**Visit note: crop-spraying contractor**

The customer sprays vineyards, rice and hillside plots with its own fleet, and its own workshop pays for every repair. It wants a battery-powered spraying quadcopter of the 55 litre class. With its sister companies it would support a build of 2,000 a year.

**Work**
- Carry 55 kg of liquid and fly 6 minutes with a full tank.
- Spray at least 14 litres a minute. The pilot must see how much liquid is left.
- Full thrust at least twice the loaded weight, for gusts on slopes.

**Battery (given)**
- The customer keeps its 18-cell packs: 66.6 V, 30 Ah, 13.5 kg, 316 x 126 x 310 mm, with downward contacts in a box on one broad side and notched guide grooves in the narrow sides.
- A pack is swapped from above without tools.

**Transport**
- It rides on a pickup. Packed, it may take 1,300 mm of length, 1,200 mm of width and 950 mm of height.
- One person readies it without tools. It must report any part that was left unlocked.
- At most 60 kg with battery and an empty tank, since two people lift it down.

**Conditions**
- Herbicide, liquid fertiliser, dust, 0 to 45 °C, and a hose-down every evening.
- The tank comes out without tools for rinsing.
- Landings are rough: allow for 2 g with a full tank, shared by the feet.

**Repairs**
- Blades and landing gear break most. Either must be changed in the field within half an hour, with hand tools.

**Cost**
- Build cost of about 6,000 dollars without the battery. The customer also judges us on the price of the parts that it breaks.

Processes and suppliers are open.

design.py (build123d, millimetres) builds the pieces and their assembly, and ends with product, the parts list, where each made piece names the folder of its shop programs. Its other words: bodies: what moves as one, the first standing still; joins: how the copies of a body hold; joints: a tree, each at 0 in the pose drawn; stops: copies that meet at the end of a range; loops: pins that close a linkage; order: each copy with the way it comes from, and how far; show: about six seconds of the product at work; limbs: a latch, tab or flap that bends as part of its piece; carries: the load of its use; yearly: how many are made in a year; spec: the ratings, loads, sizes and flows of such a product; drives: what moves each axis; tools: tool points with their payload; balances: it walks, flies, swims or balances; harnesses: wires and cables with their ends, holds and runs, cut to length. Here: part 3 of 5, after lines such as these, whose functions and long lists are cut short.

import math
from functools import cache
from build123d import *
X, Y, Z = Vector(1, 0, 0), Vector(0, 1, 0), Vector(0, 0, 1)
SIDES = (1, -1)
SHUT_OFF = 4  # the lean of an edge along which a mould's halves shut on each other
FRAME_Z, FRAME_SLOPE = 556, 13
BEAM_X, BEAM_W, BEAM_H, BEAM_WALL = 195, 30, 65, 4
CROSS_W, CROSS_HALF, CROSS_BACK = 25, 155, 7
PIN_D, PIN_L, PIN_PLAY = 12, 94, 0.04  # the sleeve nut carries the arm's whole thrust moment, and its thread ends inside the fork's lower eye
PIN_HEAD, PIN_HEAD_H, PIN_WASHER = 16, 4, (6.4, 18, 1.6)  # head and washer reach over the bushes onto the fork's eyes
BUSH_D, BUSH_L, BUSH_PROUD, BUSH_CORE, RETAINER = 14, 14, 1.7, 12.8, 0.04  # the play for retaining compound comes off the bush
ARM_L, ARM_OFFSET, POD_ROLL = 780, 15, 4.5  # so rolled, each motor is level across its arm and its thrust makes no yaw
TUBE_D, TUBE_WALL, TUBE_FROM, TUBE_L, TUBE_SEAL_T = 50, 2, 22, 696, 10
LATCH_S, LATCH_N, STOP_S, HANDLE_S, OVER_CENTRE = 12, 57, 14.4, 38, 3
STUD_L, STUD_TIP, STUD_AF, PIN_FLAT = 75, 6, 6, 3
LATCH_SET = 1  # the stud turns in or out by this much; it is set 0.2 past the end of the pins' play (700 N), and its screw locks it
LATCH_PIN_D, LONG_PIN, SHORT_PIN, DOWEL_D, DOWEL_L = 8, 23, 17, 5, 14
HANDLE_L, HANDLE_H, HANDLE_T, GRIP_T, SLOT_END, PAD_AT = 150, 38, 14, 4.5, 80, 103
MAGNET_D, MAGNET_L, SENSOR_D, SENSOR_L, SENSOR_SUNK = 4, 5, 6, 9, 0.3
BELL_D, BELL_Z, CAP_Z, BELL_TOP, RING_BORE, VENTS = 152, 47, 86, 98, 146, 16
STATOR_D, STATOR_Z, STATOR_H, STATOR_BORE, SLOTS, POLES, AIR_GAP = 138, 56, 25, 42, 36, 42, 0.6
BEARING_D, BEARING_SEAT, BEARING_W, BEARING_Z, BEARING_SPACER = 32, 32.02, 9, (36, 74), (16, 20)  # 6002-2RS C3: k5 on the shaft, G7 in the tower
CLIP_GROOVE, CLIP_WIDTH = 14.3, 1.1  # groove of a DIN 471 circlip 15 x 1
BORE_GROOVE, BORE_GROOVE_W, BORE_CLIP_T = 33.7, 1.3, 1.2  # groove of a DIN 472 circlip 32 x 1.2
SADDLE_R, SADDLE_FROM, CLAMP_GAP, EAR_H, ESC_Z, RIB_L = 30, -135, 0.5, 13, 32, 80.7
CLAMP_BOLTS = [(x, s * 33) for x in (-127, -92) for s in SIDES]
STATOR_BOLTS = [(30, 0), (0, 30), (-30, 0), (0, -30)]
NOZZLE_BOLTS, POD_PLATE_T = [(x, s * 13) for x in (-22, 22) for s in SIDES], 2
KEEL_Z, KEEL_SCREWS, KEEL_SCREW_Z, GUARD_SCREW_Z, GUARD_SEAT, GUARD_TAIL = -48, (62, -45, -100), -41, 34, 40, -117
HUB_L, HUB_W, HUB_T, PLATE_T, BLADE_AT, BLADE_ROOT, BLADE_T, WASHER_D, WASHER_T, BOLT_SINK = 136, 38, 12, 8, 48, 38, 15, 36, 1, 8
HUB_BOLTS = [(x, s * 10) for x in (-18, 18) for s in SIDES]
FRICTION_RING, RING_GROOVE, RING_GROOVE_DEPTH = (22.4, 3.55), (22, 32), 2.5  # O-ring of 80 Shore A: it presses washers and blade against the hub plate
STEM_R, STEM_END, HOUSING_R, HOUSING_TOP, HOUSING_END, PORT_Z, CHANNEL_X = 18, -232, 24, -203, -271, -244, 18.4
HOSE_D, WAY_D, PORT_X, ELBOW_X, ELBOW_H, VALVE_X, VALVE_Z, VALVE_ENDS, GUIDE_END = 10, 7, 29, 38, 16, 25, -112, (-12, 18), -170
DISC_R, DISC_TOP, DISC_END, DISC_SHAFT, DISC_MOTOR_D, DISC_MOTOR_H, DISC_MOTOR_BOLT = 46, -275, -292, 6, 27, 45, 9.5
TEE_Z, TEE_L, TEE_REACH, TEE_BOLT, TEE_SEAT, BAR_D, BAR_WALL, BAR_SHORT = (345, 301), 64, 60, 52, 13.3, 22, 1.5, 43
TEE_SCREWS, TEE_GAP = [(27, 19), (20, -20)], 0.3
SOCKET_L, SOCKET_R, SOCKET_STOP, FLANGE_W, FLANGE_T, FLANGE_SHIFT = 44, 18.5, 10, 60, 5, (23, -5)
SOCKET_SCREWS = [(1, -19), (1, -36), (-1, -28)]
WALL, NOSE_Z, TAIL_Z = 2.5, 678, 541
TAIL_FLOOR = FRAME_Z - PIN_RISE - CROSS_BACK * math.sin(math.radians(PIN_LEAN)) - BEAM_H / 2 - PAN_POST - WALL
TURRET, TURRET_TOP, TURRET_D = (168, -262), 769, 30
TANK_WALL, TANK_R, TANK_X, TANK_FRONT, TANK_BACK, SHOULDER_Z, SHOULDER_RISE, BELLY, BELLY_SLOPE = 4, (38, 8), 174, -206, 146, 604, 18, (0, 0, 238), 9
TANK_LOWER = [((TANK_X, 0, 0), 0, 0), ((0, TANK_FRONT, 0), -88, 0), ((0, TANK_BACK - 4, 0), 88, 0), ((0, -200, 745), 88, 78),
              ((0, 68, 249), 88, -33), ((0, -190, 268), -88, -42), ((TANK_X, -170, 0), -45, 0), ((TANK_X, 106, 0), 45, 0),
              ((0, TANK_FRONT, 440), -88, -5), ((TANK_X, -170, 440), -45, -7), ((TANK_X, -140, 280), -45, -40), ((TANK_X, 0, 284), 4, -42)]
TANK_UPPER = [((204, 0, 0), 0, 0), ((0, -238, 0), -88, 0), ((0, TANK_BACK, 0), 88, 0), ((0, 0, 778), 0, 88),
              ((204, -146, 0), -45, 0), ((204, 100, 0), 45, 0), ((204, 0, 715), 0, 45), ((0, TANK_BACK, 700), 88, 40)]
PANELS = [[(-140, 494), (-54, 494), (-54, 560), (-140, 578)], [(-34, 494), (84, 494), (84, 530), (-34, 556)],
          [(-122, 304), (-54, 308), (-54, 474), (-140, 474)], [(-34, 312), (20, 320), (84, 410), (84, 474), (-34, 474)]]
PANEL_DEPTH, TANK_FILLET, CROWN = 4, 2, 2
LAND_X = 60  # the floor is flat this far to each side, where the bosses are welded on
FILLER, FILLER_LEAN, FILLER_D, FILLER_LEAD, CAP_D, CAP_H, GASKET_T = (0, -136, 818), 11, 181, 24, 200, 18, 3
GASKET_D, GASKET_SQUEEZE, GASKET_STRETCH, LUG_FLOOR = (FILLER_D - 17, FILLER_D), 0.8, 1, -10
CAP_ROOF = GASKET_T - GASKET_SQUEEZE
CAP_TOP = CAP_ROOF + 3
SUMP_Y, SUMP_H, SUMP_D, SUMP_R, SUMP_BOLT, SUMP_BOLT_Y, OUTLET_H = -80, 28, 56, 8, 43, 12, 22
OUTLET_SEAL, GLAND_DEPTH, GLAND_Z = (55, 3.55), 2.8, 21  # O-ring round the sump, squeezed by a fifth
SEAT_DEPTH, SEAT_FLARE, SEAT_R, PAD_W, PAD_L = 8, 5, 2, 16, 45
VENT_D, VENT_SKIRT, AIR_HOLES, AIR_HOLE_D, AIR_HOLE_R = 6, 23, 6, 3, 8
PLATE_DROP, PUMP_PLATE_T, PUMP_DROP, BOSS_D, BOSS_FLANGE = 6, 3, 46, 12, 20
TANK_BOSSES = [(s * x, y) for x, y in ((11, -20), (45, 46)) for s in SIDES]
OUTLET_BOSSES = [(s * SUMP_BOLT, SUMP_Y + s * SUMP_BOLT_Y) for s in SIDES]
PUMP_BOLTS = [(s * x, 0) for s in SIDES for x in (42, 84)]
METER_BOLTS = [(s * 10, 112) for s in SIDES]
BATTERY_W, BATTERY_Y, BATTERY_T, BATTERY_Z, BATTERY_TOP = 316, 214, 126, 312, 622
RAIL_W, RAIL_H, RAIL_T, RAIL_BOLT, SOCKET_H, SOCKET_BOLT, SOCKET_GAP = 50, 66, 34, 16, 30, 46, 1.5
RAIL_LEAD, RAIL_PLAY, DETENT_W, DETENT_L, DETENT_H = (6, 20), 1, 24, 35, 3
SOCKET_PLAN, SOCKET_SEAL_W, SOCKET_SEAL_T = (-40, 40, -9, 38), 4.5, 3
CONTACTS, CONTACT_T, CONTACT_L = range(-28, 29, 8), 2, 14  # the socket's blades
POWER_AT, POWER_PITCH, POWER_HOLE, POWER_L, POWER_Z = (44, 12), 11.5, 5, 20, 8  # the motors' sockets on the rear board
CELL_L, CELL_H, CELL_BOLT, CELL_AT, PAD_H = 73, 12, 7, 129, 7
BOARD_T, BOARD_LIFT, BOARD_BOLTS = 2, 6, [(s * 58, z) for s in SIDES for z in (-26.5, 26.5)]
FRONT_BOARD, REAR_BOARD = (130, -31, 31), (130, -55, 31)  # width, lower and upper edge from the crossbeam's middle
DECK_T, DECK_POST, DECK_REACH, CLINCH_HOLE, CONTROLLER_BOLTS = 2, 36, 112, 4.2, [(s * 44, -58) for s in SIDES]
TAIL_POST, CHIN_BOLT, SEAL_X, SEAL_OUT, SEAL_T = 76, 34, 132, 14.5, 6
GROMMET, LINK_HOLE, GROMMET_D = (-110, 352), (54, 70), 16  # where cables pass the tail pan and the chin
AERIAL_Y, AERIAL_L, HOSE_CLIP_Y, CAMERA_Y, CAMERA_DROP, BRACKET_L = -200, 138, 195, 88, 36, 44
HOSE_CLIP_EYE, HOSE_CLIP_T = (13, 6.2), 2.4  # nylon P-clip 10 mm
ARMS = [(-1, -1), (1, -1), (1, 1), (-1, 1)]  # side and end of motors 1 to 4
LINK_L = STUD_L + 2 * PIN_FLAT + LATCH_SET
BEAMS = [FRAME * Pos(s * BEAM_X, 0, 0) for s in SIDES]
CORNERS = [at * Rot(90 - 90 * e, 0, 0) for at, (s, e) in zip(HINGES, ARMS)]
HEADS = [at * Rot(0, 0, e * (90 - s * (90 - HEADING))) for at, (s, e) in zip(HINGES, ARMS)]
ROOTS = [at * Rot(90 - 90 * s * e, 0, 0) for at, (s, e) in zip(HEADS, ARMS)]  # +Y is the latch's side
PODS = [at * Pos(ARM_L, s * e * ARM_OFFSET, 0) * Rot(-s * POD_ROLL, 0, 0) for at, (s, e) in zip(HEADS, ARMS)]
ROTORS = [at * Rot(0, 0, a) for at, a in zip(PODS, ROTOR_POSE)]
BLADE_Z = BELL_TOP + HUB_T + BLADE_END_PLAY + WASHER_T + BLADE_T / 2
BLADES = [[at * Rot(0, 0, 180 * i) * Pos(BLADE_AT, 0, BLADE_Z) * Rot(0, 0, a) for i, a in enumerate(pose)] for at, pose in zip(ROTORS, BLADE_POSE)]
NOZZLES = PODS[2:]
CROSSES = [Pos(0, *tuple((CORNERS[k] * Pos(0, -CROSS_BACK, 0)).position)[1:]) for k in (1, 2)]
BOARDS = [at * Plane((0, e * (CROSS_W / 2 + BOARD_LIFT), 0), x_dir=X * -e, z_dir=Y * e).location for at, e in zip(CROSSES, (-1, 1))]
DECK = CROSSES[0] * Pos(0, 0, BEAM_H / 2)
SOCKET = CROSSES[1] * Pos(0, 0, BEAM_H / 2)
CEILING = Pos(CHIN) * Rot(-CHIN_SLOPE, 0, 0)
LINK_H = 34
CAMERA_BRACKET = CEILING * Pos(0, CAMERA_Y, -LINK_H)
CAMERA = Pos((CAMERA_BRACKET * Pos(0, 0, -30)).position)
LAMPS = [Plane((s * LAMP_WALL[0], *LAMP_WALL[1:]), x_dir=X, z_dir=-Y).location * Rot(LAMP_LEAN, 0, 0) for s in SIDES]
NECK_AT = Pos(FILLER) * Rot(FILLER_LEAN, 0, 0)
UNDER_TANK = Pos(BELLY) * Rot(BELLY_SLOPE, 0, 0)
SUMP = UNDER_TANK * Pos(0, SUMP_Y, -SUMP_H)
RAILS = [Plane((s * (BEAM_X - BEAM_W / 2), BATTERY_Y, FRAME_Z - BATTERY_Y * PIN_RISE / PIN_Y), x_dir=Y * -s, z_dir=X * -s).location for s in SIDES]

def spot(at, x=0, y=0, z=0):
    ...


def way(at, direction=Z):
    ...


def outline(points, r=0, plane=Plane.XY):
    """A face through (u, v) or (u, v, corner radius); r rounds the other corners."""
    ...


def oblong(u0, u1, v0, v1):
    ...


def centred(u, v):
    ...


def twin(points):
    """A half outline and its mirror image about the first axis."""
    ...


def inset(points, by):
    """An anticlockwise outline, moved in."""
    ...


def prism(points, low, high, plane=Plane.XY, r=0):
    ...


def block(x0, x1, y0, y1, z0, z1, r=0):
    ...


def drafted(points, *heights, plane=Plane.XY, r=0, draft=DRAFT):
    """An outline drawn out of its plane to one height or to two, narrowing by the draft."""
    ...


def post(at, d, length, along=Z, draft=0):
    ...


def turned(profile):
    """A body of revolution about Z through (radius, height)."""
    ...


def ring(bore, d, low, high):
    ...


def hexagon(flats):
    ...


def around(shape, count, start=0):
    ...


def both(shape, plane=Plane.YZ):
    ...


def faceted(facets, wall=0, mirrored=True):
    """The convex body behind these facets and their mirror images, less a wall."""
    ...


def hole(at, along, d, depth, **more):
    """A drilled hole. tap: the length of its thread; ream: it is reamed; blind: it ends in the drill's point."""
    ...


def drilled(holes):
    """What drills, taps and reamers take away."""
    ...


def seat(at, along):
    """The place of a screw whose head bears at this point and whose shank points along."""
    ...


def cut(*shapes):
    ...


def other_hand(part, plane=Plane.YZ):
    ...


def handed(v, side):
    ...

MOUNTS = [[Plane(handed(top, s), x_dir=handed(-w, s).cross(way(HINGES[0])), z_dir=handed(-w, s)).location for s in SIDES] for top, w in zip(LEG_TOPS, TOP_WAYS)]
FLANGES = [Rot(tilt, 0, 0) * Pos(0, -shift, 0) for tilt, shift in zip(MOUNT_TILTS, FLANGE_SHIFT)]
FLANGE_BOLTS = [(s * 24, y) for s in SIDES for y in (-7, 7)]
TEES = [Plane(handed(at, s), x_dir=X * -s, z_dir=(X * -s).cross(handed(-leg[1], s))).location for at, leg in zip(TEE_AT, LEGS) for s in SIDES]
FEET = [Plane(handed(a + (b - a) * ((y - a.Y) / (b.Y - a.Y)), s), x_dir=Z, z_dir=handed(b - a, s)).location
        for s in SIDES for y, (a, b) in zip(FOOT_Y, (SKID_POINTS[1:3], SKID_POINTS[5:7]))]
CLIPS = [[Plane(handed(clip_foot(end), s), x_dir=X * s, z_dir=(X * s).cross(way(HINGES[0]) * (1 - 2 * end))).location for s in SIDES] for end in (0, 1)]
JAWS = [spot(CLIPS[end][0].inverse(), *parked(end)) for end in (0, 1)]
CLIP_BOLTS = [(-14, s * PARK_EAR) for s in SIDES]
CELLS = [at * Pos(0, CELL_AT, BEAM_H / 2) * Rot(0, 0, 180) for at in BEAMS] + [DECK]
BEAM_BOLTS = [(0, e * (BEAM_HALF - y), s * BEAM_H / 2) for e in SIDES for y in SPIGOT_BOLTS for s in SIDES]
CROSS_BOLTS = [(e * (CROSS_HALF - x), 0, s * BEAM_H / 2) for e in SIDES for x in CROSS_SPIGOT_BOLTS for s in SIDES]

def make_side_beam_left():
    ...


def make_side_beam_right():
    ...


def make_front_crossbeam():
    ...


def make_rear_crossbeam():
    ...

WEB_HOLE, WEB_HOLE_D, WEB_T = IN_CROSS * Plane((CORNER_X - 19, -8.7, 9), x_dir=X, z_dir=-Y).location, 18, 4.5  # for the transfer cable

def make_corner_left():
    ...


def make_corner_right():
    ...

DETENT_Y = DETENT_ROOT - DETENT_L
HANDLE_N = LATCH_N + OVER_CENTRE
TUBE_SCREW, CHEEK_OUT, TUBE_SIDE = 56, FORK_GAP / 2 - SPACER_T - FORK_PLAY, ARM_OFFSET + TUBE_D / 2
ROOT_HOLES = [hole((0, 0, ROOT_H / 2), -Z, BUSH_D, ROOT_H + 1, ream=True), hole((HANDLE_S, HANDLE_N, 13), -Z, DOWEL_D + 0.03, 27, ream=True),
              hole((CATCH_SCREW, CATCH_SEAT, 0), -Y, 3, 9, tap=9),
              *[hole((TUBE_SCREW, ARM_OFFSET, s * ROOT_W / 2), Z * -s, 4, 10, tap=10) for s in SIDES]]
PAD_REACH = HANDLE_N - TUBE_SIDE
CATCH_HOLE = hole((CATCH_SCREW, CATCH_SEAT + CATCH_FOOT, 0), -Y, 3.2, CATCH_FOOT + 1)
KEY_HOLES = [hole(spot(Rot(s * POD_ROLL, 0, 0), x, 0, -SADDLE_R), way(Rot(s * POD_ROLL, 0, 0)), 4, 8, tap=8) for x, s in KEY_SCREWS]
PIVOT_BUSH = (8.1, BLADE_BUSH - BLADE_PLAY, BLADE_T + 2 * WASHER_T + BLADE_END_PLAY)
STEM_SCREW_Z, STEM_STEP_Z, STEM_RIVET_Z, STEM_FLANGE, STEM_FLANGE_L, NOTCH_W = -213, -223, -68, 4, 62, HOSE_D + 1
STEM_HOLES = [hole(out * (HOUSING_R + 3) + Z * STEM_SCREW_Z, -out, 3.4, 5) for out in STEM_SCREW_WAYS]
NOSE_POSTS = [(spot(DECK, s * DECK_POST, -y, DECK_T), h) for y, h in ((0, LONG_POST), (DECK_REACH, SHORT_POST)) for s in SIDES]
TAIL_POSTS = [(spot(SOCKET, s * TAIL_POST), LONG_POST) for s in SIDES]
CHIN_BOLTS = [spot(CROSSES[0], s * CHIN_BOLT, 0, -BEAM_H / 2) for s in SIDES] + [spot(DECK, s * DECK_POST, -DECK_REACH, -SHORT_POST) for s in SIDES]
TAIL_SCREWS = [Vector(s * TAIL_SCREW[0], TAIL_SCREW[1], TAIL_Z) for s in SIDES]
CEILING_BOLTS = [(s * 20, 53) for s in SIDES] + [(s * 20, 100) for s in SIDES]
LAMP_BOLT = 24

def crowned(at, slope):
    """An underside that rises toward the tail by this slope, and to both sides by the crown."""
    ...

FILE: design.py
SHOULDERS = [crowned((BEAM_X, 40, SHOULDER_Z), slope) for slope in (0, -SHOULDER_RISE)]


@cache
def tank_body(wall=0):
    """The tank's skin, or the room inside it; the neck runs on past its rim."""
    lower = faceted([*TANK_LOWER, (BELLY, 90, BELLY_SLOPE - 90), crowned((LAND_X, *BELLY[1:]), BELLY_SLOPE)], TANK_R[0])
    upper = faceted([*TANK_UPPER, *SHOULDERS], TANK_R[1])
    sump = SUMP * turned([(0, wall), (SUMP_D / 2 - wall, wall, SUMP_R - wall), (SUMP_D / 2 - wall, SUMP_H + 20), (0, SUMP_H + 20)])
    with BuildPart() as p:
        add(lower.offset_3d([], TANK_R[0] - wall))
        for shape in (upper.offset_3d([], TANK_R[1] - wall), NECK_AT * post((0, 0, -75), FILLER_D - 2 * wall, 135 + wall), sump):
            add(shape)
            fillet(p.edges(Select.NEW).sort_by(Axis((0, 0, 0), (1, 2, 3))), TANK_FILLET + wall)
        for panel in PANELS:
            rim, floor = (outline(inset(panel, d - 0.4 * wall), 16 - d + 0.4 * wall, Plane.YZ.offset(TANK_X - wall - d / 1.5)) for d in (-1.5, 1.5 * PANEL_DEPTH))
            cut(*both(Solid.make_loft([rim.outer_wire(), floor.outer_wire()], ruled=True)))
        # a flared seat under each shoulder leads the tank onto its weighing pad
        seat_plan, flare = twin([(0.5 - PAD_W / 2, PAD_L / 2), (30, PAD_L / 2 + 1)]), math.degrees(math.atan2(SEAT_FLARE, SEAT_DEPTH))
        room = drafted(seat_plan, -SEAT_DEPTH, plane=Plane.XY.offset(SEAT_DEPTH - SEAT_R), draft=-flare).offset_3d([], SEAT_R + wall)
        room = room.split(Plane.YZ.offset(TANK_X - BEAM_X - wall + 1))
        cut(*both(Pos(BEAM_X, BUTTONS[0][1].position.Y, SHOULDER_Z) * Rot(0, -CROWN, 0) * room))
        fillet(p.edges(Select.NEW), SEAT_R)
    return p.part


TANK_HOLES = [hole(SUMP.position, way(SUMP), 25, TANK_WALL + 2)] + [hole(spot(UNDER_TANK, x, y), way(UNDER_TANK), BOSS_D, TANK_WALL + 2) for x, y in TANK_BOSSES + OUTLET_BOSSES]


def thread_lugs(section, half):
    """Four starts of the filler's right-handed lug thread; the section is given from the neck's wall."""
    r, turn = FILLER_D / 2, 1 / 8
    path = Wire([Edge.make_helix(FILLER_LEAD, FILLER_LEAD * turn, r)])
    lug = Solid.sweep(outline([(r + u, v) for u, v in section], plane=Plane.XZ), path, is_frenet=True)
    return around(Pos(0, 0, -6 - FILLER_LEAD * turn / 2) * Rot(0, 0, -180 * turn) * lug & prism(twin([(r - 12, half + 2), (r + 8, half - 2)]), -20, 20), 4)


NECK_LUGS = thread_lugs(twin([(-1, 1.85), (2, 0.8)]), 30)
CAP_LUGS = [lug & ring(FILLER_D + 0.7, FILLER_D + 6.4, LUG_FLOOR, 0) for lug in thread_lugs([(-1, -1.87), (4, -0.12), (4, -7), (-1, -7)], 16)]


def make_tank():
    with BuildPart() as p:
        add([tank_body(), *[NECK_AT * lug for lug in NECK_LUGS]])
        cut(tank_body(TANK_WALL))
        cut(NECK_AT * post((0, 0, 0), CAP_D, 80), *drilled(TANK_HOLES))
    return p.part


def cap_windows():
    """The mould reaches through these to the tops of the lugs"""
    r, low, high = FILLER_D / 2, LUG_FLOOR + 0.4, CAP_TOP + 3
    blade = turned([(r + 0.3, low), (r + 2.8, low), (r + 2.95, high), (r + 0.3 - (high - low) * math.tan(math.radians(SHUT_OFF)), high)])
    return around(blade & drafted(oblong(0, CAP_D, -17.5, 17.5), -20, plane=Plane.XY.offset(9), draft=SHUT_OFF), 4)


def make_tank_cap():
    """A twist of the lug thread squeezes the gasket, which is stretched over its lip; six wings for the hand, and the vent valve's seat in the middle."""
    r, bore, lip, roof, top, skirt = CAP_D / 2, FILLER_D / 2 + 2.5, GASKET_D[0] / 2 + GASKET_STRETCH, CAP_ROOF, CAP_TOP, CAP_TOP - CAP_H
    with BuildPart() as p:
        add(turned([(VENT_D / 2, top + 6), (14, top + 6), (18, top), (r - 4, top, 2), (r - 3.4, skirt + 3), (r - 0.1, skirt + 3), (r, skirt), (bore + 0.15, skirt), (bore, roof),
                    (lip, roof), (lip - 0.1, -2), (lip - 0.8, -3.5), (lip - 1.8, -3.5), (lip - 2, roof), (16.4, roof), (12.4, top + 3), (VENT_D / 2, top + 3)]))
        cut(*around(post((AIR_HOLE_R, 0, top), AIR_HOLE_D, 9), AIR_HOLES))
        wing = prism([(30, top - 1), (r - 12, top - 1), (r - 14, top + 11), (r - 17, top + 14), (r - 34, top + 14, 6)], -5, 5, Plane.XZ)
        add(around(wing & prism([(-1.9, 0), (1.9, 0), (1.5, 24), (-1.5, 24)], 0, r, Plane.YZ), 6, 15))
        cut(*cap_windows())
        add(CAP_LUGS)
    return p.part


def make_vent_valve():
    """Its skirt lies under the cap's air holes: the pumps' suction lifts it, and liquid presses it shut"""
    r = VENT_D / 2
    with BuildPart() as p:
        add(turned([(0, 4.5), (r, 4.5), (r + 1, 3), (r, 3), (r, 0), (VENT_SKIRT / 2, 0), (VENT_SKIRT / 2, -0.5), (r, -1.8), (0, -1.8)]))
    return p.part


def make_cap_gasket():
    """Soft closed-cell EPDM sponge"""
    with BuildPart() as p:
        add(ring(*GASKET_D, 0, GASKET_T))
    return p.part


BARB_TIP, BARB_Z, OUTLET_TOP, OUTLET_RIM = 46, -12, SUMP_H - PLATE_DROP, SUMP_H - 0.3
GAUGE_HOLE = hole((0, 34, BARB_Z), -Y, 10, 14, tap=14)


def outlet_core():
    """The O-ring is laid in the gland first; the sump's round nose, its seam scraped flush, enters it, and the tank's floor closes the gland."""
    r = SUMP_D / 2
    return turned([(0, 3 - OUTLET_H), (r - 3.3, 3 - OUTLET_H, 1), (r - 3, -2), (r + 0.3, -2), (r + 0.5, GLAND_Z),
                   (r + GLAND_DEPTH, GLAND_Z), (r + GLAND_DEPTH + 0.05, OUTLET_RIM - 1.8), (r + GLAND_DEPTH + 0.7, OUTLET_RIM), (0, OUTLET_RIM)])


def outlet_bolt_holes():
    return around(post((SUMP_BOLT, SUMP_BOLT_Y, OUTLET_TOP), 4.4, 4.5, -Z), 2)


def barb_cores():
    return both(post((BARB_TIP, 0, BARB_Z), 6.6, BARB_TIP - 22, -X, 0.6))


@cache
def outlet_moulding():
    """Two screws hold it on the sump, with the strainer and the O-ring; two barbs for 12 x 9 hose, and a boss for the level gauge."""
    r = SUMP_D / 2
    barb = turned([(0, 20), (4.5, 20), (4.5, BARB_TIP - 6), (5.2, BARB_TIP - 6), (4.4, BARB_TIP), (0, BARB_TIP)])
    with BuildPart() as p:
        add(turned([(0, -OUTLET_H), (r, -OUTLET_H, 3), (r, -6), (r + 3.2, -4), (r + 3.2, GLAND_Z - 3), (r + 5.4, GLAND_Z - 1.6), (r + 5.4, OUTLET_TOP),
                    (r + 5.2, OUTLET_RIM), (0, OUTLET_RIM)]))
        add([*both(Pos(0, 0, BARB_Z) * (Plane.YZ * barb)), post(GAUGE_HOLE["at"], 15, 12, -Y, -1)])
        ears = drafted(oblong(-SUMP_BOLT - 8, SUMP_BOLT + 8, OUTLET_TOP - 4, OUTLET_TOP + 5), 19, -19, plane=Plane.XZ, draft=0.6)
        add(ears.split(Plane.XY.offset(OUTLET_TOP), Keep.BOTTOM))
        cut(*outlet_bolt_holes())
        cut(outlet_core(), *barb_cores(), post(GAUGE_HOLE["at"], 8, 12, -Y, 1))
    return p.part


def make_outlet_cover():
    with BuildPart() as p:
        add(outlet_moulding())
        cut(*drilled([GAUGE_HOLE]))
    return p.part


def make_outlet_seal():
    with BuildPart() as p:
        Torus(sum(OUTLET_SEAL) / 2, OUTLET_SEAL[1] / 2)
    return p.part


def make_strainer():
    with BuildPart() as p:
        add(post((0, 0, -2), SUMP_D + 1.2, 6))
        cut(turned([(0, 0.3), (SUMP_D / 2, 0.3, SUMP_R), (SUMP_D / 2, 20), (0, 20)]))
        with GridLocations(6, 6, 5, 5):
            Box(4.5, 4.5, 6, mode=Mode.SUBTRACT)
    return p.part


def make_tank_boss():
    """Its flange is spin-welded to the flat of the tank's floor, centred by its spigot; its brass thread is blind"""
    with BuildPart() as p:
        add([post((0, 0, -PLATE_DROP), BOSS_FLANGE, PLATE_DROP), post((0, 0, 0), BOSS_D, 7)])
        cut(post((0, 0, -PLATE_DROP), 4, 10))
    return p.part


def make_pump_plate():
    half = [(-28, 30), (-12, 94), (12, 94), (56, 54), (70, 22), (119, 22)]
    with BuildPart() as p:
        extrude(outline([(x, y) for y, x in twin(half)], 5), PUMP_PLATE_T)
        with Locations(*TANK_BOSSES, *PUMP_BOLTS, *METER_BOLTS):
            Hole(2.25)
    return p.part


PUMP_INLET, PUMP_OUTLET, PUMP_LEAD, IMPELLER_X = (140, -36, 0), (100, 42, -8), (30, 29, 0), 116


@cache
def make_pump_left():
    """Motor inboard, volute outboard."""
    with BuildPart() as p:
        add(Plane.YZ * turned([(0, 20), (29, 20, 4), (29, 56), (31, 56), (31, 62), (29, 62), (29, 96), (26, 96), (26, 104), (34, 104), (34, 130, 3), (22, 132), (20, 150, 4), (0, 150)]))
        add([block(34, 92, -10, 10, 20, PUMP_DROP - PLATE_DROP - PUMP_PLATE_T), block(62, 92, -14, 14, -37, -20, 3)])
        add([Plane.YZ * lug for lug in around(post((33, 0, 102), 11, 34), 4, 45)])
        add([post(PUMP_INLET, 14, 30, Y), post(PUMP_OUTLET, 13, 24, X), post((IMPELLER_X, 20, PUMP_OUTLET[2]), 12, 22, Y)])
        cut(post((110, 0, 0), 52, 14, X), post((92, 0, 0), 6.1, 20, X), post((120, 0, 0), 12, 25, X))
        cut(post(PUMP_INLET, 8, 36, Y), post(PUMP_OUTLET, WAY_D + 0.5, 20, X), post((IMPELLER_X, 20, PUMP_OUTLET[2]), WAY_D, 22, Y))
        cut(*[post((x, y, 29), 4, 9) for x, y in PUMP_BOLTS[:2]])
    return p.part


def make_pump_right():
    return other_hand(make_pump_left())


def make_impeller():
    with BuildPart() as p:
        add([post((0, 0, -24), 6, 27), post((0, 0, -5), 48, 2), *around(block(7, 23, 2, 4, -4, 6), 6)])
    return p.part


METER_IN, METER_OUT, METER_TOP = (22, 96, -23), (24, 130), -PLATE_DROP - PUMP_PLATE_T
COUPLING_OUT = (18, 0, 20)


def make_flowmeter():
    with BuildPart() as p:
        add(block(-36, 36, 104, 140, METER_TOP - 28, METER_TOP, 5))
        add(both(post(METER_IN, 13, 10, Y)))
        cut(*both(post(METER_IN, WAY_D, 38, Y)), *both(post((*METER_OUT, METER_TOP), 12, 19, -Z)), *[post((x, y, METER_TOP), 4, 9, -Z) for x, y in METER_BOLTS])
    return p.part


def make_hose_coupling():
    """Shuts when its hose is pulled, so that the tank lifts out with liquid in it"""
    reach, _, high = COUPLING_OUT
    with BuildPart() as p:
        add([turned([(0, -7), (6, -7), (6, 0), (7.5, 0), (7.5, 8), (9, 8), (9, 12), (7.5, 12), (7.5, high + 8, 3), (0, high + 8)]), prism(hexagon(16), 0, 4), post(COUPLING_OUT, 13, reach, -X)])
        cut(post((0, 0, -7), WAY_D + 1, high + 12), post(COUPLING_OUT, WAY_D, reach, -X))
    return p.part


def make_level_gauge():
    with BuildPart() as p:
        add([turned([(0, -13), (4, -9), (5, -9), (5, 14, 2), (0, 14)]), prism(hexagon(14), 0, 4)])
    return p.part


def cell_button(at, shoulder, sunk):
    """How high a load cell's ball stands, and how its swivel pad lies under the tank's shoulder."""
    point, heading, rise = shoulder
    side = 1 if at.position.X > -1 else -1
    normal = handed(way(Rot(0, 0, heading) * Rot(0, -rise, 0), X), side)
    high = (PAD_H - sunk - (spot(at, 0, CELL_L) - handed(Vector(point), side)).dot(normal)) / way(at).dot(normal)
    return high, Plane(spot(at, 0, CELL_L, high), x_dir=Y if sunk else X, z_dir=-handed(normal, abs(at.position.X) > 1)).location


BUTTONS = [cell_button(at, SHOULDERS[k == 2], SEAT_DEPTH * (k < 2)) for k, at in enumerate(CELLS)]


def make_weighing_pad():
    with BuildPart() as p:
        add([drafted(centred(PAD_L, PAD_W), -2, plane=Plane.XY.offset(PAD_H), r=3), prism(twin([(-2, 6), (PAD_H - 2, PAD_L / 2 - 4)]), -6, 6, Plane.ZX)])
        Sphere(4.02, mode=Mode.SUBTRACT)
        cut(*around(block(0, 6.5, -1.28, 1.28, -3, 2), 4))  # the ball's cross pin keeps the pad from turning
    return p.part


def load_cell(button):
    with BuildPart() as p:
        add(prism([(-9, 0), (10, 0), (10, 2), (CELL_L + 9, 2), (CELL_L + 9, CELL_H - 3.5), (10, CELL_H), (-9, CELL_H)], -13, 13, Plane.YZ))
        add(Pos(0, CELL_L, 0) * turned([(0, 3), (4, 3), (4, button - 6), (2.4, button - 4), (2.4, button), (0, button)]))
        with Locations((0, CELL_L, button)):
            Sphere(4)
        add(post((-5.8, CELL_L, button), 2.5, 11.6, X))
        cut(*[post((s * CELL_BOLT, 0, 0), 4.4, CELL_H) for s in SIDES], post((-14, 36, 6.5), 6, 28, X))
    return p.part


def make_side_load_cell():
    return load_cell(BUTTONS[0][0])


def make_front_load_cell():
    return load_cell(BUTTONS[2][0])


# ---- Electrics ----
def make_battery():
    """A ribbed case between a foot band and a collar. It hangs on the ends of its grooves, clear of the socket's top."""
    x, front, back, rail = BATTERY_W / 2, BATTERY_Y - BATTERY_T / 2, BATTERY_Y + BATTERY_T / 2, RAILS[0].position
    plug, ledge, floor, notch = spot(SOCKET, z=SOCKET_H + SOCKET_GAP), rail.Z + RAIL_H / 2 - 0.38, rail.X - RAIL_T - RAIL_PLAY, rail.Z + DETENT_Y
    foot, collar = BATTERY_Z + 10, ledge + 4
    with BuildPart() as p:
        add(block(-x, x, front, back, BATTERY_Z, BATTERY_TOP, 9))
        chamfer(p.edges().group_by(Axis.Z)[-1], 7)
        for z in (foot, collar, collar + 16):  # seams of foot band, collar and lid
            cut(block(-x - 1, x + 1, front - 1, back + 1, z, z + 1.5) - block(1 - x, x - 1, front + 1, back - 1, z, z + 1.5, 8))
        cut(*[block(u - 4, u + 4, y - 1.5, y + 1.5, foot + 6, ledge - 4) for u in range(-132, 133, 24) for y in (front, back)])
        add(block(-52, 52, back - 10, plug.Y + 42, plug.Z, plug.Z + 52, 6))
        # funnels lead each blade in between its sprung contacts
        half = [(CONTACT_T / 2 + 2, 0), (CONTACT_T / 2 + 0.02, CONTACT_L / 2), (CONTACT_T / 2 + 0.02, CONTACT_L + 2)]
        slot = prism([*half, *[(-u, z) for u, z in half[::-1]]], -25, -7, Plane.XZ)
        cut(*[Pos(plug + X * b) * slot for b in CONTACTS])
        cut(*both(block(floor, x + 1, BATTERY_Y - RAIL_W / 2, BATTERY_Y + RAIL_W / 2, BATTERY_Z, ledge)))
        cut(*both(prism([(floor + 1, notch - 4.2), (floor - 3, notch - 0.2), (floor - 3, notch + 8), (floor + 1, notch + 10)], -BATTERY_Y - DETENT_W / 2 - 2, -BATTERY_Y + DETENT_W / 2 + 2, Plane.XZ)))
        cut(*[groove for y in (-42, 42) for groove in both(block(x - 1.5, x + 1, BATTERY_Y + y - 2, BATTERY_Y + y + 2, foot + 6, ledge - 4))])
        cut(*[dimple for z in (366, 466) for dimple in both(post((floor, BATTERY_Y, z), 6, 3, -X))])
        cut(block(-70, 70, front + 22, back - 22, BATTERY_TOP - 42, BATTERY_TOP, 10))
        add(prism(oblong(BATTERY_Y - 11, BATTERY_Y + 11, BATTERY_TOP - 14, BATTERY_TOP), -72, 72, Plane.YZ, 4))
    return p.part


SOCKET_TABS = (16, 22, 20)  # middle, width and length of the two copper tabs that lie on the rear board


def make_battery_socket():
    """Its blades float 1 mm in the frame, on copper braids, so that the tabs carry no load from the battery"""
    face, (x, w, length) = CROSS_W / 2 + BOARD_LIFT + BOARD_T, SOCKET_TABS
    with BuildPart() as p:
        add([block(*SOCKET_PLAN, 0, SOCKET_H, 4), block(-53, 53, -8, 8, 0, 6, 4)])
        add([block(b - CONTACT_T / 2, b + CONTACT_T / 2, 8, 24, SOCKET_H, SOCKET_H + SOCKET_GAP + CONTACT_L) for b in CONTACTS])
        add(both(block(x - w / 2, x + w / 2, face, face + 2, -length, 0)))
        cut(*[post((s * SOCKET_BOLT, 0, 0), 4.4, 7) for s in SIDES])
    return p.part


def make_motor_socket():
    """Two shrouded 7 mm contacts; the plugs come from +X"""
    with BuildPart() as p:
        add(prism(oblong(-POWER_PITCH, POWER_PITCH, 0, 2 * POWER_Z - 1), -POWER_L / 2, POWER_L / 2, Plane.YZ, 2))
        add([post((0, s * POWER_PITCH / 2, 0), POWER_HOLE - 0.3, BOARD_T + 1, -Z) for s in SIDES])
        cut(*[post((POWER_L / 2, s * POWER_PITCH / 2, POWER_Z), 7, 14, -X) for s in SIDES])
    return p.part


def bare_board(width, low, high):
    with BuildPart() as p:
        extrude(outline(oblong(-width / 2, width / 2, low, high)), BOARD_T)
        with Locations(*BOARD_BOLTS):
            Hole(1.6)
    return p.part


def make_front_board():
    return bare_board(*FRONT_BOARD)


def make_rear_board():
    with BuildPart() as p:
        add(bare_board(*REAR_BOARD))
        with Locations(*[spot(at, 0, s * POWER_PITCH / 2) for at in POWER_SOCKETS for s in SIDES]):
            Hole(POWER_HOLE / 2)
    return p.part


DECK_HOLES = [hole((x, y, DECK_T), -Z, CLINCH_HOLE, 4) for x, y in CONTROLLER_BOLTS]


def deck_blank():
    with BuildSketch() as s:
        add(outline([(x, y) for y, x in twin([(-DECK_REACH - 9, 52), (10, 52), (10, 15), (-11, 15)])], 4))
        with Locations(*[(side * DECK_POST, y) for y in (0, -DECK_REACH) for side in SIDES]):
            Circle(2.25, mode=Mode.SUBTRACT)
    return s.sketch.face()


def make_deck():
    """Carries the flight controller and the posts of nose and chin covers; the front load cell stands in its notch"""
    with BuildPart() as p:
        extrude(deck_blank(), DECK_T)
        cut(*drilled(DECK_HOLES))
    return p.part


def make_flight_controller():
    y = CONTROLLER_BOLTS[0][1]
    with BuildPart() as p:
        add([block(-38, 38, y - 27, y + 27, 0, 24, 4), block(-49, 49, y - 6, y + 6, 0, 3, 3)])
        cut(*[post((u, v, 0), 3.4, 4) for u, v in CONTROLLER_BOLTS])
    return p.part


def make_positioning_aerial():
    with BuildPart() as p:
        add(turned([(0, -42), (12, -42), (11, 0, 2), (0, 0)]))
    return p.part


def make_radio_aerial():
    """Its M4 stud goes into the beam; the whip hangs plumb from a knuckle."""
    with BuildPart() as p:
        add([post((0, 0, 0), 4, 6), post((0, 0, 0), 18, 12, -Z)])
        add(Pos(0, 0, -8) * Rot(FRAME_SLOPE, 0, 0) * turned([(0, 0), (6, 0), (6, 8 - AERIAL_L, 3), (0, 8 - AERIAL_L)]))
    return p.part


def make_radar():
    with BuildPart() as p:
        add(block(-31, 31, 40, 66, -70, 0, 3))
        chamfer(p.edges().group_by(Axis.Z)[0], 2)
        add(prism(oblong(-26, 26, -64, -6), -41, -38, Plane.XZ, 4))
        cut(block(-32, 32, 46, 47, -71, 1) - block(-30.2, 30.2, 45, 48, -68, 1))  # the radome's seam, and the case's screws
        add([head for z in (-12, -58) for head in both(post((30, 56, z), 5.5, 2.6, X) - post((31.4, 56, z), 2, 2, X))])
        cut(*[post((x, y, 0), 3, 8, -Z) for x, y in CEILING_BOLTS[:2]])
    return p.part

LINK_PLUGS, CAMERA_BOLT = [(33, y, -LINK_H) for y in (108, 128, 148)], 7


def make_radio_link():
    with BuildPart() as p:
        add([block(-42, 42, 68, 150, -LINK_H, 0, 4), block(-42, 42, 100, 156, -LINK_H, -8, 4)])
        cut(*[post((x, y, 0), 3, 8, -Z) for x, y in CEILING_BOLTS[2:]], *[post((s * CAMERA_BOLT, CAMERA_Y, -LINK_H), 3, 8) for s in SIDES])
        cut(*[post(at, 8, 7) for at in LINK_PLUGS])
    return p.part


def make_link_plug():
    with BuildPart() as p:
        add(turned([(0, 6), (4, 6), (4, 0), (6, 0), (6, -9), (5, -10), (5, -20), (3, -26), (0, -26)]))
    return p.part


CAMERA_PIVOT = [hole((-15, 0, -30), X, 4.2, 31)]


@cache
def camera_bracket_moulding():
    with BuildPart() as p:
        add(drafted(centred(BRACKET_L, 22), -3, r=4))
        ear = prism([(-9, -1), (9, -1), (6, -36, 5), (-6, -36, 5)], 0, 20, Plane.YZ) & drafted(oblong(10.7, 14.8, -20, 20), -40, draft=0.6)
        add(both(ear))
        cut(*[post((s * CAMERA_BOLT, 0, 0), 3.4, 4, -Z) for s in SIDES])
    return p.part


def make_camera_bracket():
    with BuildPart() as p:
        add(camera_bracket_moulding())
        cut(*drilled(CAMERA_PIVOT))
    return p.part


def make_camera_base():
    with BuildPart() as p:
        add([prism([(-6, -9), (6, -9), (6, 6, 5), (-6, 6, 5)], -10.95, 10.95, Plane.YZ), post((0, 0, -8), 58, 7, -Z)])
        add(both(prism([(-7, -14), (7, -14), (7, -CAMERA_DROP - 7, 6), (-7, -CAMERA_DROP - 7, 6)], 15, 21, Plane.YZ)))
        cut(post((-12, 0, 0), 4.2, 24, X), post((-19, 0, -CAMERA_DROP), 5.1, 38, X))
    return p.part


def make_camera_head():
    with BuildPart() as p:
        add([post((-14.9, 0, 0), 28, 29.8, X), post((-18.5, 0, 0), 5, 37, X), post((0, 0, 0), 14, 18, -Y)])
    return p.part


def make_camera_dome():
    with BuildPart() as p:
        add(turned([(27, -15), (27, -60, 16), (0, -60), (0, -58.5), (25.5, -58.5, 14.5), (25.5, -15)]))
    return p.part


def make_lamp():
    with BuildPart() as p:
        with BuildSketch():
            SlotOverall(70, 23, rotation=90)
        extrude(amount=8)
        cut(*[post((0, s * LAMP_BOLT, 0), 3, 7) for s in SIDES])
    return p.part


def make_lamp_lens():
    with BuildPart() as p:
        add(turned([(0, 0), (9, 0), (8, 3, 2), (0, 4)]))
    return p.part


def make_arm_sensor():
    """Sits in the tube's wall under the magnet in the handle's pad, so it closes only once the handle is past dead centre"""
    with BuildPart() as p:
        add(post((0, 0, 0), SENSOR_D, SENSOR_L, -Z))
    return p.part


def grommet(d, bore, panel):
    with BuildPart() as p:
        add([ring(bore, d + 2.4, -1.5, 0), ring(bore, d + 0.25 * (d - bore), -1, panel + 1.5)])
        cut(ring(d, 30, 0, panel))
    return p.part


def make_grommet():
    return grommet(GROMMET_D, 8, WALL)


def make_corner_grommet():
    return grommet(WEB_HOLE_D, 13, WEB_T)


def make_hose_clip():
    x, z = HOSE_CLIP_EYE
    with BuildPart() as p:
        add([block(-5, x, -5, 5, 0, HOSE_CLIP_T), post((x, -5, z), 2 * z, 10, Y)])
        cut(post((x, -6, z), HOSE_D, 12, Y), post((0, 0, 0), 4.4, 3))
    return p.part


# ---- Standard parts ----
def make_screw(kind, d, length):
    head, high = {"ISO4762": ({3: 5.5, 4: 7, 5: 8.5, 6: 10, 8: 13}.get(d), d), "ISO7380": (1.9 * d, 0.55 * d), "TAPPING": (5.5, 2.4)}[kind]
    rim = [(head / 2, 0.9 * high), (head / 2 - 0.1 * high, high)] if kind == "ISO4762" else [(head / 2, high, 0.75 * high)]
    with BuildPart() as p:
        add(turned([(0, -length), (d / 2, -length), (d / 2, 0), (head / 2, 0), *rim, (0, high)]))
        cut(prism(hexagon(0.65 * d), high / 2, high))
    return p.part


def make_nut(high):
    with BuildPart() as p:
        extrude(outline(hexagon(7)), high)
        Hole(2)
    return p.part


def make_ring(bore, d, high):
    with BuildPart() as p:
        add(ring(bore, d, 0, high))
    return p.part


def make_standoff(d, length, male=True):
    with BuildPart() as p:
        extrude(outline(hexagon({3: 5.5, 4: 7}[d])), length)
        cut(post((0, 0, length), d, min(length - 1, 10), -Z))
        if male:
            add(post((0, 0, 0), d, 2 * d, -Z))
        else:
            cut(post((0, 0, 0), d, 10))
    return p.part


def make_circlip():
    with BuildPart() as p:
        add([ring(CLIP_GROOVE, 18.7, 0, 1), ring(16, 21.5, 0, 1) & block(0, 12, -5, 5, 0, 1)])
        cut(block(0, 12, -1.65, 1.65, 0, 1))
    return p.part


def make_bore_circlip():
    with BuildPart() as p:
        add([ring(27.3, BORE_GROOVE, 0, BORE_CLIP_T), ring(22.9, 30, 0, BORE_CLIP_T) & block(0, 18, -8, 8, 0, BORE_CLIP_T)])
        cut(block(0, 18, -3.3, 3.3, 0, BORE_CLIP_T))
    return p.part


def make_clinch_nut():
    with BuildPart() as p:
        add([ring(3, 6.3, 0, 1.5), ring(3, CLINCH_HOLE, -0.9, 0)])
    return p.part


# ---- Where the copies stand ----
def screws(places, points, along=-Z):
    return [at * seat(point, along) for at in places for point in points]


def through(places, holes):
    return [at * seat(h["at"], h["along"]) for at in places for h in holes]


def each(places, *shifts):
    return [at * shift for at in places for shift in shifts]


def in_corners(own):
    return [at * Plane(handed(own.position, s), x_dir=handed(way(own, X), s), z_dir=handed(way(own), s)).location for at, (s, e) in zip(CORNERS, ARMS)]


SENSORS = screws(ROOTS, [(HANDLE_S + PAD_AT, TUBE_SIDE - SENSOR_SUNK, 0)], -Y)
POWER_SOCKETS = [Pos(s * POWER_AT[0], v * POWER_AT[1], BOARD_T) * Rot(0, 0, 90 - 90 * s) for v in SIDES for s in (-1, 1)]
HANDLES = each(ROOTS, Pos(HANDLE_S, HANDLE_N, 0))
LATCHES = each(ROOTS, Pos(LATCH_S, LATCH_N, 0))
ALONG_X = Plane.YZ.location
FLIP = Rot(180, 0, 0)
SEALS = [CROSSES[e > 0] * Plane((s * SEAL_X, e * CROSS_W / 2, 0), x_dir=Y * e, z_dir=X).location for s, e in ARMS]
TUBE_SEALS = (HANDLE_S + PAD_AT + 15, TUBE_FROM + TUBE_L - 22)
HOSE_CLIPS = [at * Pos(0, HOSE_CLIP_Y, -BEAM_H / 2) * Rot(0, 0, 90 - 90 * s) * FLIP for at, s in zip(BEAMS, SIDES)]
PLACES = {
    "Front crossbeam": CROSSES[:1], "Rear crossbeam": CROSSES[1:], "Side beam left": BEAMS[:1], "Side beam right": BEAMS[1:],
    "Corner left": CORNERS[1:3], "Corner right": CORNERS[::3],
    "Crossbeam screw": [at * seat(p, Z * -math.copysign(1, p[2])) for at in CROSSES for p in CROSS_BOLTS],
    "Side beam screw": [at * seat(p, Z * -math.copysign(1, p[2])) for at in BEAMS for p in BEAM_BOLTS],
    "Front arm clip": CLIPS[0], "Rear arm clip": CLIPS[1],
    "Clip liner": [at * Pos(JAWS[end]) for end in (0, 1) for at in CLIPS[end]],
    "Clip screw": screws(CLIPS[0] + CLIPS[1], [(3.85, y, z) for y, z in CLIP_BOLTS], -X),
    "Battery rail": RAILS, "Rail screw": screws(RAILS, [(0, s * RAIL_BOLT, 3) for s in SIDES]),
    "Weighing pad": [at for high, at in BUTTONS], "Side load cell": CELLS[:2], "Front load cell": CELLS[2:], "Cell screw": screws(CELLS, [(s * CELL_BOLT, 0, CELL_H) for s in SIDES]),
    "Cable seal": SEALS, "Grommet": [CEILING * Pos(LINK_HOLE), Pos(*GROMMET, TAIL_FLOOR)], "Hose clip": HOSE_CLIPS, "Hose clip screw": screws(HOSE_CLIPS, [(0, 0, HOSE_CLIP_T)]),
    "Corner grommet": in_corners(WEB_HOLE), "Arm sensor": SENSORS,
    # landing gear
    "Front skid mount": MOUNTS[0], "Rear skid mount": MOUNTS[1],
    "Mount screw": screws([at * FLANGES[end] for end in (0, 1) for at in MOUNTS[end]], [(x, y, -FLANGE_T) for x, y in FLANGE_BOLTS], Z),
    "Skid screw": [at * seat((s * (SOCKET_R + 1.54 + (z - 12) * math.tan(math.radians(1))), 0, z), X * -s) for at in MOUNTS[0] + MOUNTS[1] for s, z in SOCKET_SCREWS],
    "Skid left": [Pos()], "Skid right": [Pos()], "Foot": FEET,
    "Front crossbar": [TEES[0] * Pos(BAR_SHORT, 0, 0)], "Rear crossbar": [TEES[2] * Pos(BAR_SHORT, 0, 0)],
    "Tee screw half": TEES, "Tee nut half": TEES, "Tee bolt": screws(TEES, [(TEE_BOLT, 0, TEE_SEAT)]),
    "Tee nut": each(TEES, Pos(TEE_BOLT, 0, -TEE_SEAT) * FLIP), "Tee screw": screws(TEES, [(x, y, 8) for x, y in TEE_SCREWS]),
    # arms
    "Arm root": ROOTS, "Arm tube": each(ROOTS, Pos(TUBE_FROM, ARM_OFFSET, 0)), "Tube screw": through(ROOTS, ROOT_HOLES[-2:]),
    **{f"{end} tube seal": each(roots, *[Pos(x, ARM_OFFSET, 0) * ALONG_X for x in TUBE_SEALS]) for end, roots in (("Front", ROOTS[:2]), ("Rear", ROOTS[2:]))},
    "Arm magnet": screws(HANDLES, [(PAD_AT, SENSOR_SUNK + MAGNET_L - PAD_REACH, 0)], Y), "Safety catch": ROOTS, "Catch screw": through(ROOTS, [CATCH_HOLE]),
    "Hinge spacer": each(ROOTS, *[turn * Pos(0, 0, CHEEK_OUT) for turn in (Pos(), FLIP)]),
    "Stop pad": each(ROOTS, Pos(STOP_S, 0, 0) * Rot(0, 0, -1)),
    "Hinge bush": each(ROOTS, *[turn * Pos(0, 0, z - BUSH_L) for z in (CHEEK_OUT + BUSH_PROUD, PIN_L / 2) for turn in (Pos(), FLIP)]),
    "Sleeve nut": each(HEADS, Pos(0, 0, PIN_L / 2)), "Pivot washer": each(HEADS, Pos(0, 0, -PIN_L / 2) * FLIP),
    "Pivot screw": screws(HEADS, [(0, 0, -PIN_L / 2 - PIN_WASHER[2])], Z),
    "Latch handle": HANDLES, "Handle dowel": each(HANDLES, *[turn * Pos(0, 0, HANDLE_H / 2 - DOWEL_L) for turn in (Pos(), FLIP)]),
    "Long pin": LATCHES, "Short pin": each(LATCHES, Pos(LINK_L, 0, 0)), "Latch stud": each(LATCHES, Pos(PIN_FLAT + LATCH_SET, 0, 0) * ALONG_X),
    "Stud screw": screws(LATCHES, [(LINK_L + PIN_FLAT, 0, 0)], -X),
    # pods
    "Motor mount": PODS, "Clamp cap": PODS, "Clamp screw": screws(PODS, [(x, y, -EAR_H) for x, y in CLAMP_BOLTS], Z),
    "Key screw": [through([at], KEY_HOLES)[s < 0] for at, (s, e) in zip(PODS, ARMS)],
    "Bearing outer ring": each(PODS, *[Pos(0, 0, z) for z in BEARING_Z]), "Bearing inner ring": each(PODS, *[Pos(0, 0, z) for z in BEARING_Z]),
    "Bearing spacer": ROTORS, "Circlip": each(ROTORS, Pos(0, 0, BEARING_Z[0] - 1)), "Bore circlip": each(PODS, Pos(0, 0, BEARING_Z[0] - BORE_CLIP_T)),
    "Stator": PODS, "Winding": PODS, "Stator screw": screws(PODS, [(x, y, STATOR_Z + 5) for x, y in STATOR_BOLTS]),
    "Rotor cap": ROTORS, "Magnet ring": ROTORS, "Motor shaft": ROTORS,
    "Speed controller": PODS, "Controller screw": screws(PODS, [(x, y, ESC_Z + 6) for x, y in CLAMP_BOLTS[:2]]),
    "Guard left": PODS, "Guard right": PODS, "Keel screw": screws(PODS, [(x, 3, KEEL_SCREW_Z) for x in KEEL_SCREWS], -Y),
    "Guard screw": [at * seat((0, s * (GUARD_SEAT + 3), GUARD_SCREW_Z), Y * -s) for at in PODS for s in SIDES],
    "Pod plate": each(PODS[:2], Pos(0, 0, KEEL_Z - POD_PLATE_T)), "Plate screw": screws(PODS[:2], [(x, y, KEEL_Z - POD_PLATE_T) for x, y in NOZZLE_BOLTS], Z),
    # propellers
    "Blade hub": each(ROTORS, Pos(0, 0, BELL_TOP)), "Hub plate": each(ROTORS, Pos(0, 0, BELL_TOP + HUB_T + PIVOT_BUSH[2])),
    "Hub screw": screws(ROTORS, [(x, y, BELL_TOP + HUB_T) for x, y in HUB_BOLTS]),
    "Blade bolt": screws(ROTORS, [(s * BLADE_AT, 0, BELL_TOP + BOLT_SINK) for s in SIDES], Z),
    "Blade washer": each(ROTORS, *[Pos(s * BLADE_AT, 0, z) for z in (BLADE_Z - BLADE_T / 2 - WASHER_T, BLADE_Z + BLADE_T / 2) for s in SIDES]),
    "Friction ring": each(ROTORS, *[Pos(s * BLADE_AT, 0, BELL_TOP + HUB_T - RING_GROOVE_DEPTH + FRICTION_RING[1] / 2) for s in SIDES]),
    "Blade bush": each(ROTORS, *[Pos(s * BLADE_AT, 0, BELL_TOP + HUB_T) for s in SIDES]),
    "Blade CCW": BLADES[0] + BLADES[2], "Blade CW": BLADES[1] + BLADES[3], "Spar CCW": BLADES[0] + BLADES[2], "Spar CW": BLADES[1] + BLADES[3],
    # nozzles
    "Nozzle stem": NOZZLES, "Stem screw": screws(NOZZLES, [(x, y, KEEL_Z - STEM_FLANGE) for x, y in NOZZLE_BOLTS], Z),
    "Nozzle housing": NOZZLES, "Housing screw": through(NOZZLES, STEM_HOLES), "Hose elbow": each(NOZZLES, Pos(PORT_X, 0, PORT_Z)),
    "Check valve": each(NOZZLES, Pos(VALVE_X, 0, VALVE_Z)), "Valve tie": each(NOZZLES, Pos(0, 0, VALVE_Z + 8.5)),
    "Disc motor": NOZZLES, "Disc motor shaft": NOZZLES, "Disc motor screw": screws(NOZZLES, [(0, s * DISC_MOTOR_BOLT, HOUSING_END) for s in SIDES], Z),
    "Spray disc": NOZZLES, "Disc shroud": NOZZLES, "Disc screw": screws(NOZZLES, [(0, 0, DISC_END + 6)], Z),
    # tank
    "Tank": [Pos()], "Tank cap": [NECK_AT], "Cap gasket": [NECK_AT * Pos(0, 0, -GASKET_SQUEEZE)], "Outlet cover": [SUMP], "Strainer": [SUMP],
    "Vent valve": [NECK_AT * Pos(0, 0, CAP_TOP + 3)], "Outlet seal": [SUMP * Pos(0, 0, GLAND_Z + OUTLET_SEAL[1] / 2)],
    "Tank boss": each([UNDER_TANK], *map(Pos, TANK_BOSSES + OUTLET_BOSSES)), "Pump plate": [UNDER_TANK * Pos(0, 0, METER_TOP)],
    "Boss screw": screws([UNDER_TANK], [(x, y, METER_TOP) for x, y in TANK_BOSSES], Z), "Outlet screw": screws([UNDER_TANK], [(x, y, -PLATE_DROP - 4) for x, y in OUTLET_BOSSES], Z),
    "Pump left": [UNDER_TANK * Pos(0, 0, -PUMP_DROP)], "Pump right": [UNDER_TANK * Pos(0, 0, -PUMP_DROP)],
    "Impeller": [UNDER_TANK * Pos(s * IMPELLER_X, 0, -PUMP_DROP) * Rot(0, s * 90, 0) for s in SIDES],
    "Flowmeter": [UNDER_TANK], "Pump screw": screws([UNDER_TANK], [(x, y, -PLATE_DROP) for x, y in PUMP_BOLTS + METER_BOLTS]), "Level gauge": through([SUMP], [GAUGE_HOLE]),
    "Hose coupling": [UNDER_TANK * Pos(s * METER_OUT[0], METER_OUT[1], METER_TOP) * Rot(0, 0, 90 - 90 * s) for s in SIDES],
    # electrics
    "Motor socket": each(BOARDS[1:], *POWER_SOCKETS), "Socket seal": [Pos(0, SOCKET.position.Y, TAIL_Z + WALL)],
    "Battery": [Pos()], "Battery socket": [SOCKET], "Socket screw": screws([SOCKET], [(s * SOCKET_BOLT, 0, 6) for s in SIDES]),
    "Front board": BOARDS[:1], "Rear board": BOARDS[1:], "Board post": each(BOARDS, *[Pos(x, y, -BOARD_LIFT) for x, y in BOARD_BOLTS]),
    "Board screw": screws(BOARDS, [(x, y, BOARD_T) for x, y in BOARD_BOLTS]),
    "Deck": [DECK], "Clinch nut": screws([DECK], [(x, y, 0) for x, y in CONTROLLER_BOLTS], Z),
    "Flight controller": [DECK * Pos(0, 0, DECK_T)], "Deck screw": screws([DECK], [(x, y, DECK_T + 3) for x, y in CONTROLLER_BOLTS]),
    "Radio aerial": each(BEAMS, Pos(0, AERIAL_Y, -BEAM_H / 2)), "Positioning aerial": [Pos(s * TURRET[0], TURRET[1], TURRET_TOP - WALL) for s in SIDES],
    "Radar": [CEILING], "Radio link": [CEILING], "Link plug": each([CEILING], *map(Pos, LINK_PLUGS)),
    "Ceiling screw": screws([CEILING], [(x, y, WALL) for x, y in CEILING_BOLTS]),
    "Camera bracket": [CAMERA_BRACKET], "Bracket screw": screws([CAMERA_BRACKET], [(s * CAMERA_BOLT, 0, -3) for s in SIDES], Z),
    "Camera bolt": screws([CAMERA], [(14.5, 0, 0)], -X), "Camera nut": screws([CAMERA], [(-14.5, 0, 0)], X),
    "Camera base": [CAMERA], "Camera head": [CAMERA * Pos(0, 0, -CAMERA_DROP)], "Camera dome": [CAMERA],
    "Lamp": LAMPS, "Lamp lens": each(LAMPS, *[Pos(0, s * 20, 8) for s in SIDES]), "Lamp screw": screws(LAMPS, [(0, s * LAMP_BOLT, -WALL) for s in SIDES], Z),
    # covers
    "Nose cover": [Pos()], "Chin cover": [Pos()], "Tail cover": [Pos()], "Tail pan": [Pos()],
    "Long post": [Pos(at) for at, h in NOSE_POSTS[:2] + TAIL_POSTS], "Short post": [Pos(at) for at, h in NOSE_POSTS[2:]],
    "Pan post": [Pos(at - Z * BEAM_H) * FLIP for at, h in TAIL_POSTS], "Chin post": [*map(Pos, CHIN_BOLTS[2:])], "Tail screw": [seat(at - Z * WALL, Z) for at in TAIL_SCREWS],
    "Cover screw": [Pos(at + Z * (h + WALL)) for at, h in NOSE_POSTS + TAIL_POSTS],
    "Chin screw": [seat(at - Z * 3, Z) for at in CHIN_BOLTS], "Pan screw": [seat((at.X, at.Y, TAIL_FLOOR), Z) for at, h in TAIL_POSTS],
}
SCREWS = {
    "Crossbeam screw": ("ISO7380", 6, 12), "Side beam screw": ("ISO7380", 6, 12), "Clip screw": ("ISO4762", 4, 8), "Rail screw": ("ISO4762", 4, 8),
    "Cell screw": ("ISO4762", 4, 20), "Hose clip screw": ("ISO7380", 4, 8), "Catch screw": ("ISO7380", 3, 8), "Key screw": ("ISO7380", 4, 8), "Mount screw": ("ISO4762", 4, 12),
    "Skid screw": ("ISO4762", 4, 10), "Tee bolt": ("ISO4762", 4, 30), "Tee screw": ("TAPPING", 2.9, 16), "Tube screw": ("ISO7380", 4, 10),
    "Pivot screw": ("ISO7380", 6, 12), "Stud screw": ("ISO4762", 4, 12), "Clamp screw": ("ISO4762", 5, 25), "Stator screw": ("ISO4762", 4, 12),
    "Controller screw": ("ISO7380", 5, 16), "Keel screw": ("TAPPING", 2.9, 16), "Guard screw": ("ISO4762", 4, 10), "Plate screw": ("ISO4762", 3, 8),
    "Hub screw": ("ISO4762", 5, 20), "Blade bolt": ("ISO4762", 8, 35), "Stem screw": ("ISO4762", 3, 16), "Housing screw": ("ISO7380", 3, 8),
    "Disc motor screw": ("ISO7380", 3, 8), "Boss screw": ("ISO4762", 4, 10), "Pump screw": ("ISO4762", 4, 10), "Socket screw": ("ISO4762", 4, 12),
    "Board screw": ("ISO4762", 3, 6), "Deck screw": ("ISO4762", 3, 8), "Ceiling screw": ("ISO4762", 3, 8), "Bracket screw": ("ISO4762", 3, 8),
    "Camera bolt": ("ISO4762", 4, 35), "Lamp screw": ("ISO4762", 3, 8), "Cover screw": ("ISO7380", 4, 8), "Chin screw": ("ISO4762", 4, 8),
    "Disc screw": ("ISO4762", 3, 8), "Outlet screw": ("ISO4762", 4, 12), "Pan screw": ("ISO7380", 4, 8), "Tail screw": ("TAPPING", 2.9, 9.5)}


def placed(name, part):
    return [at * part for at in PLACES[name]]


if __name__ == "__main__":
    assembly = Compound(children=[
        *placed("Front crossbeam", make_front_crossbeam()),  # Front crossbeam
        *placed("Rear crossbeam", make_rear_crossbeam()),  # Rear crossbeam
        *placed("Side beam left", make_side_beam_left()),  # Side beam left
        *placed("Side beam right", make_side_beam_right()),  # Side beam right
        *placed("Corner left", make_corner_left()),  # Corner left
        *placed("Corner right", make_corner_right()),  # Corner right
        *placed("Crossbeam screw", make_screw(*SCREWS["Crossbeam screw"])),  # Crossbeam screw
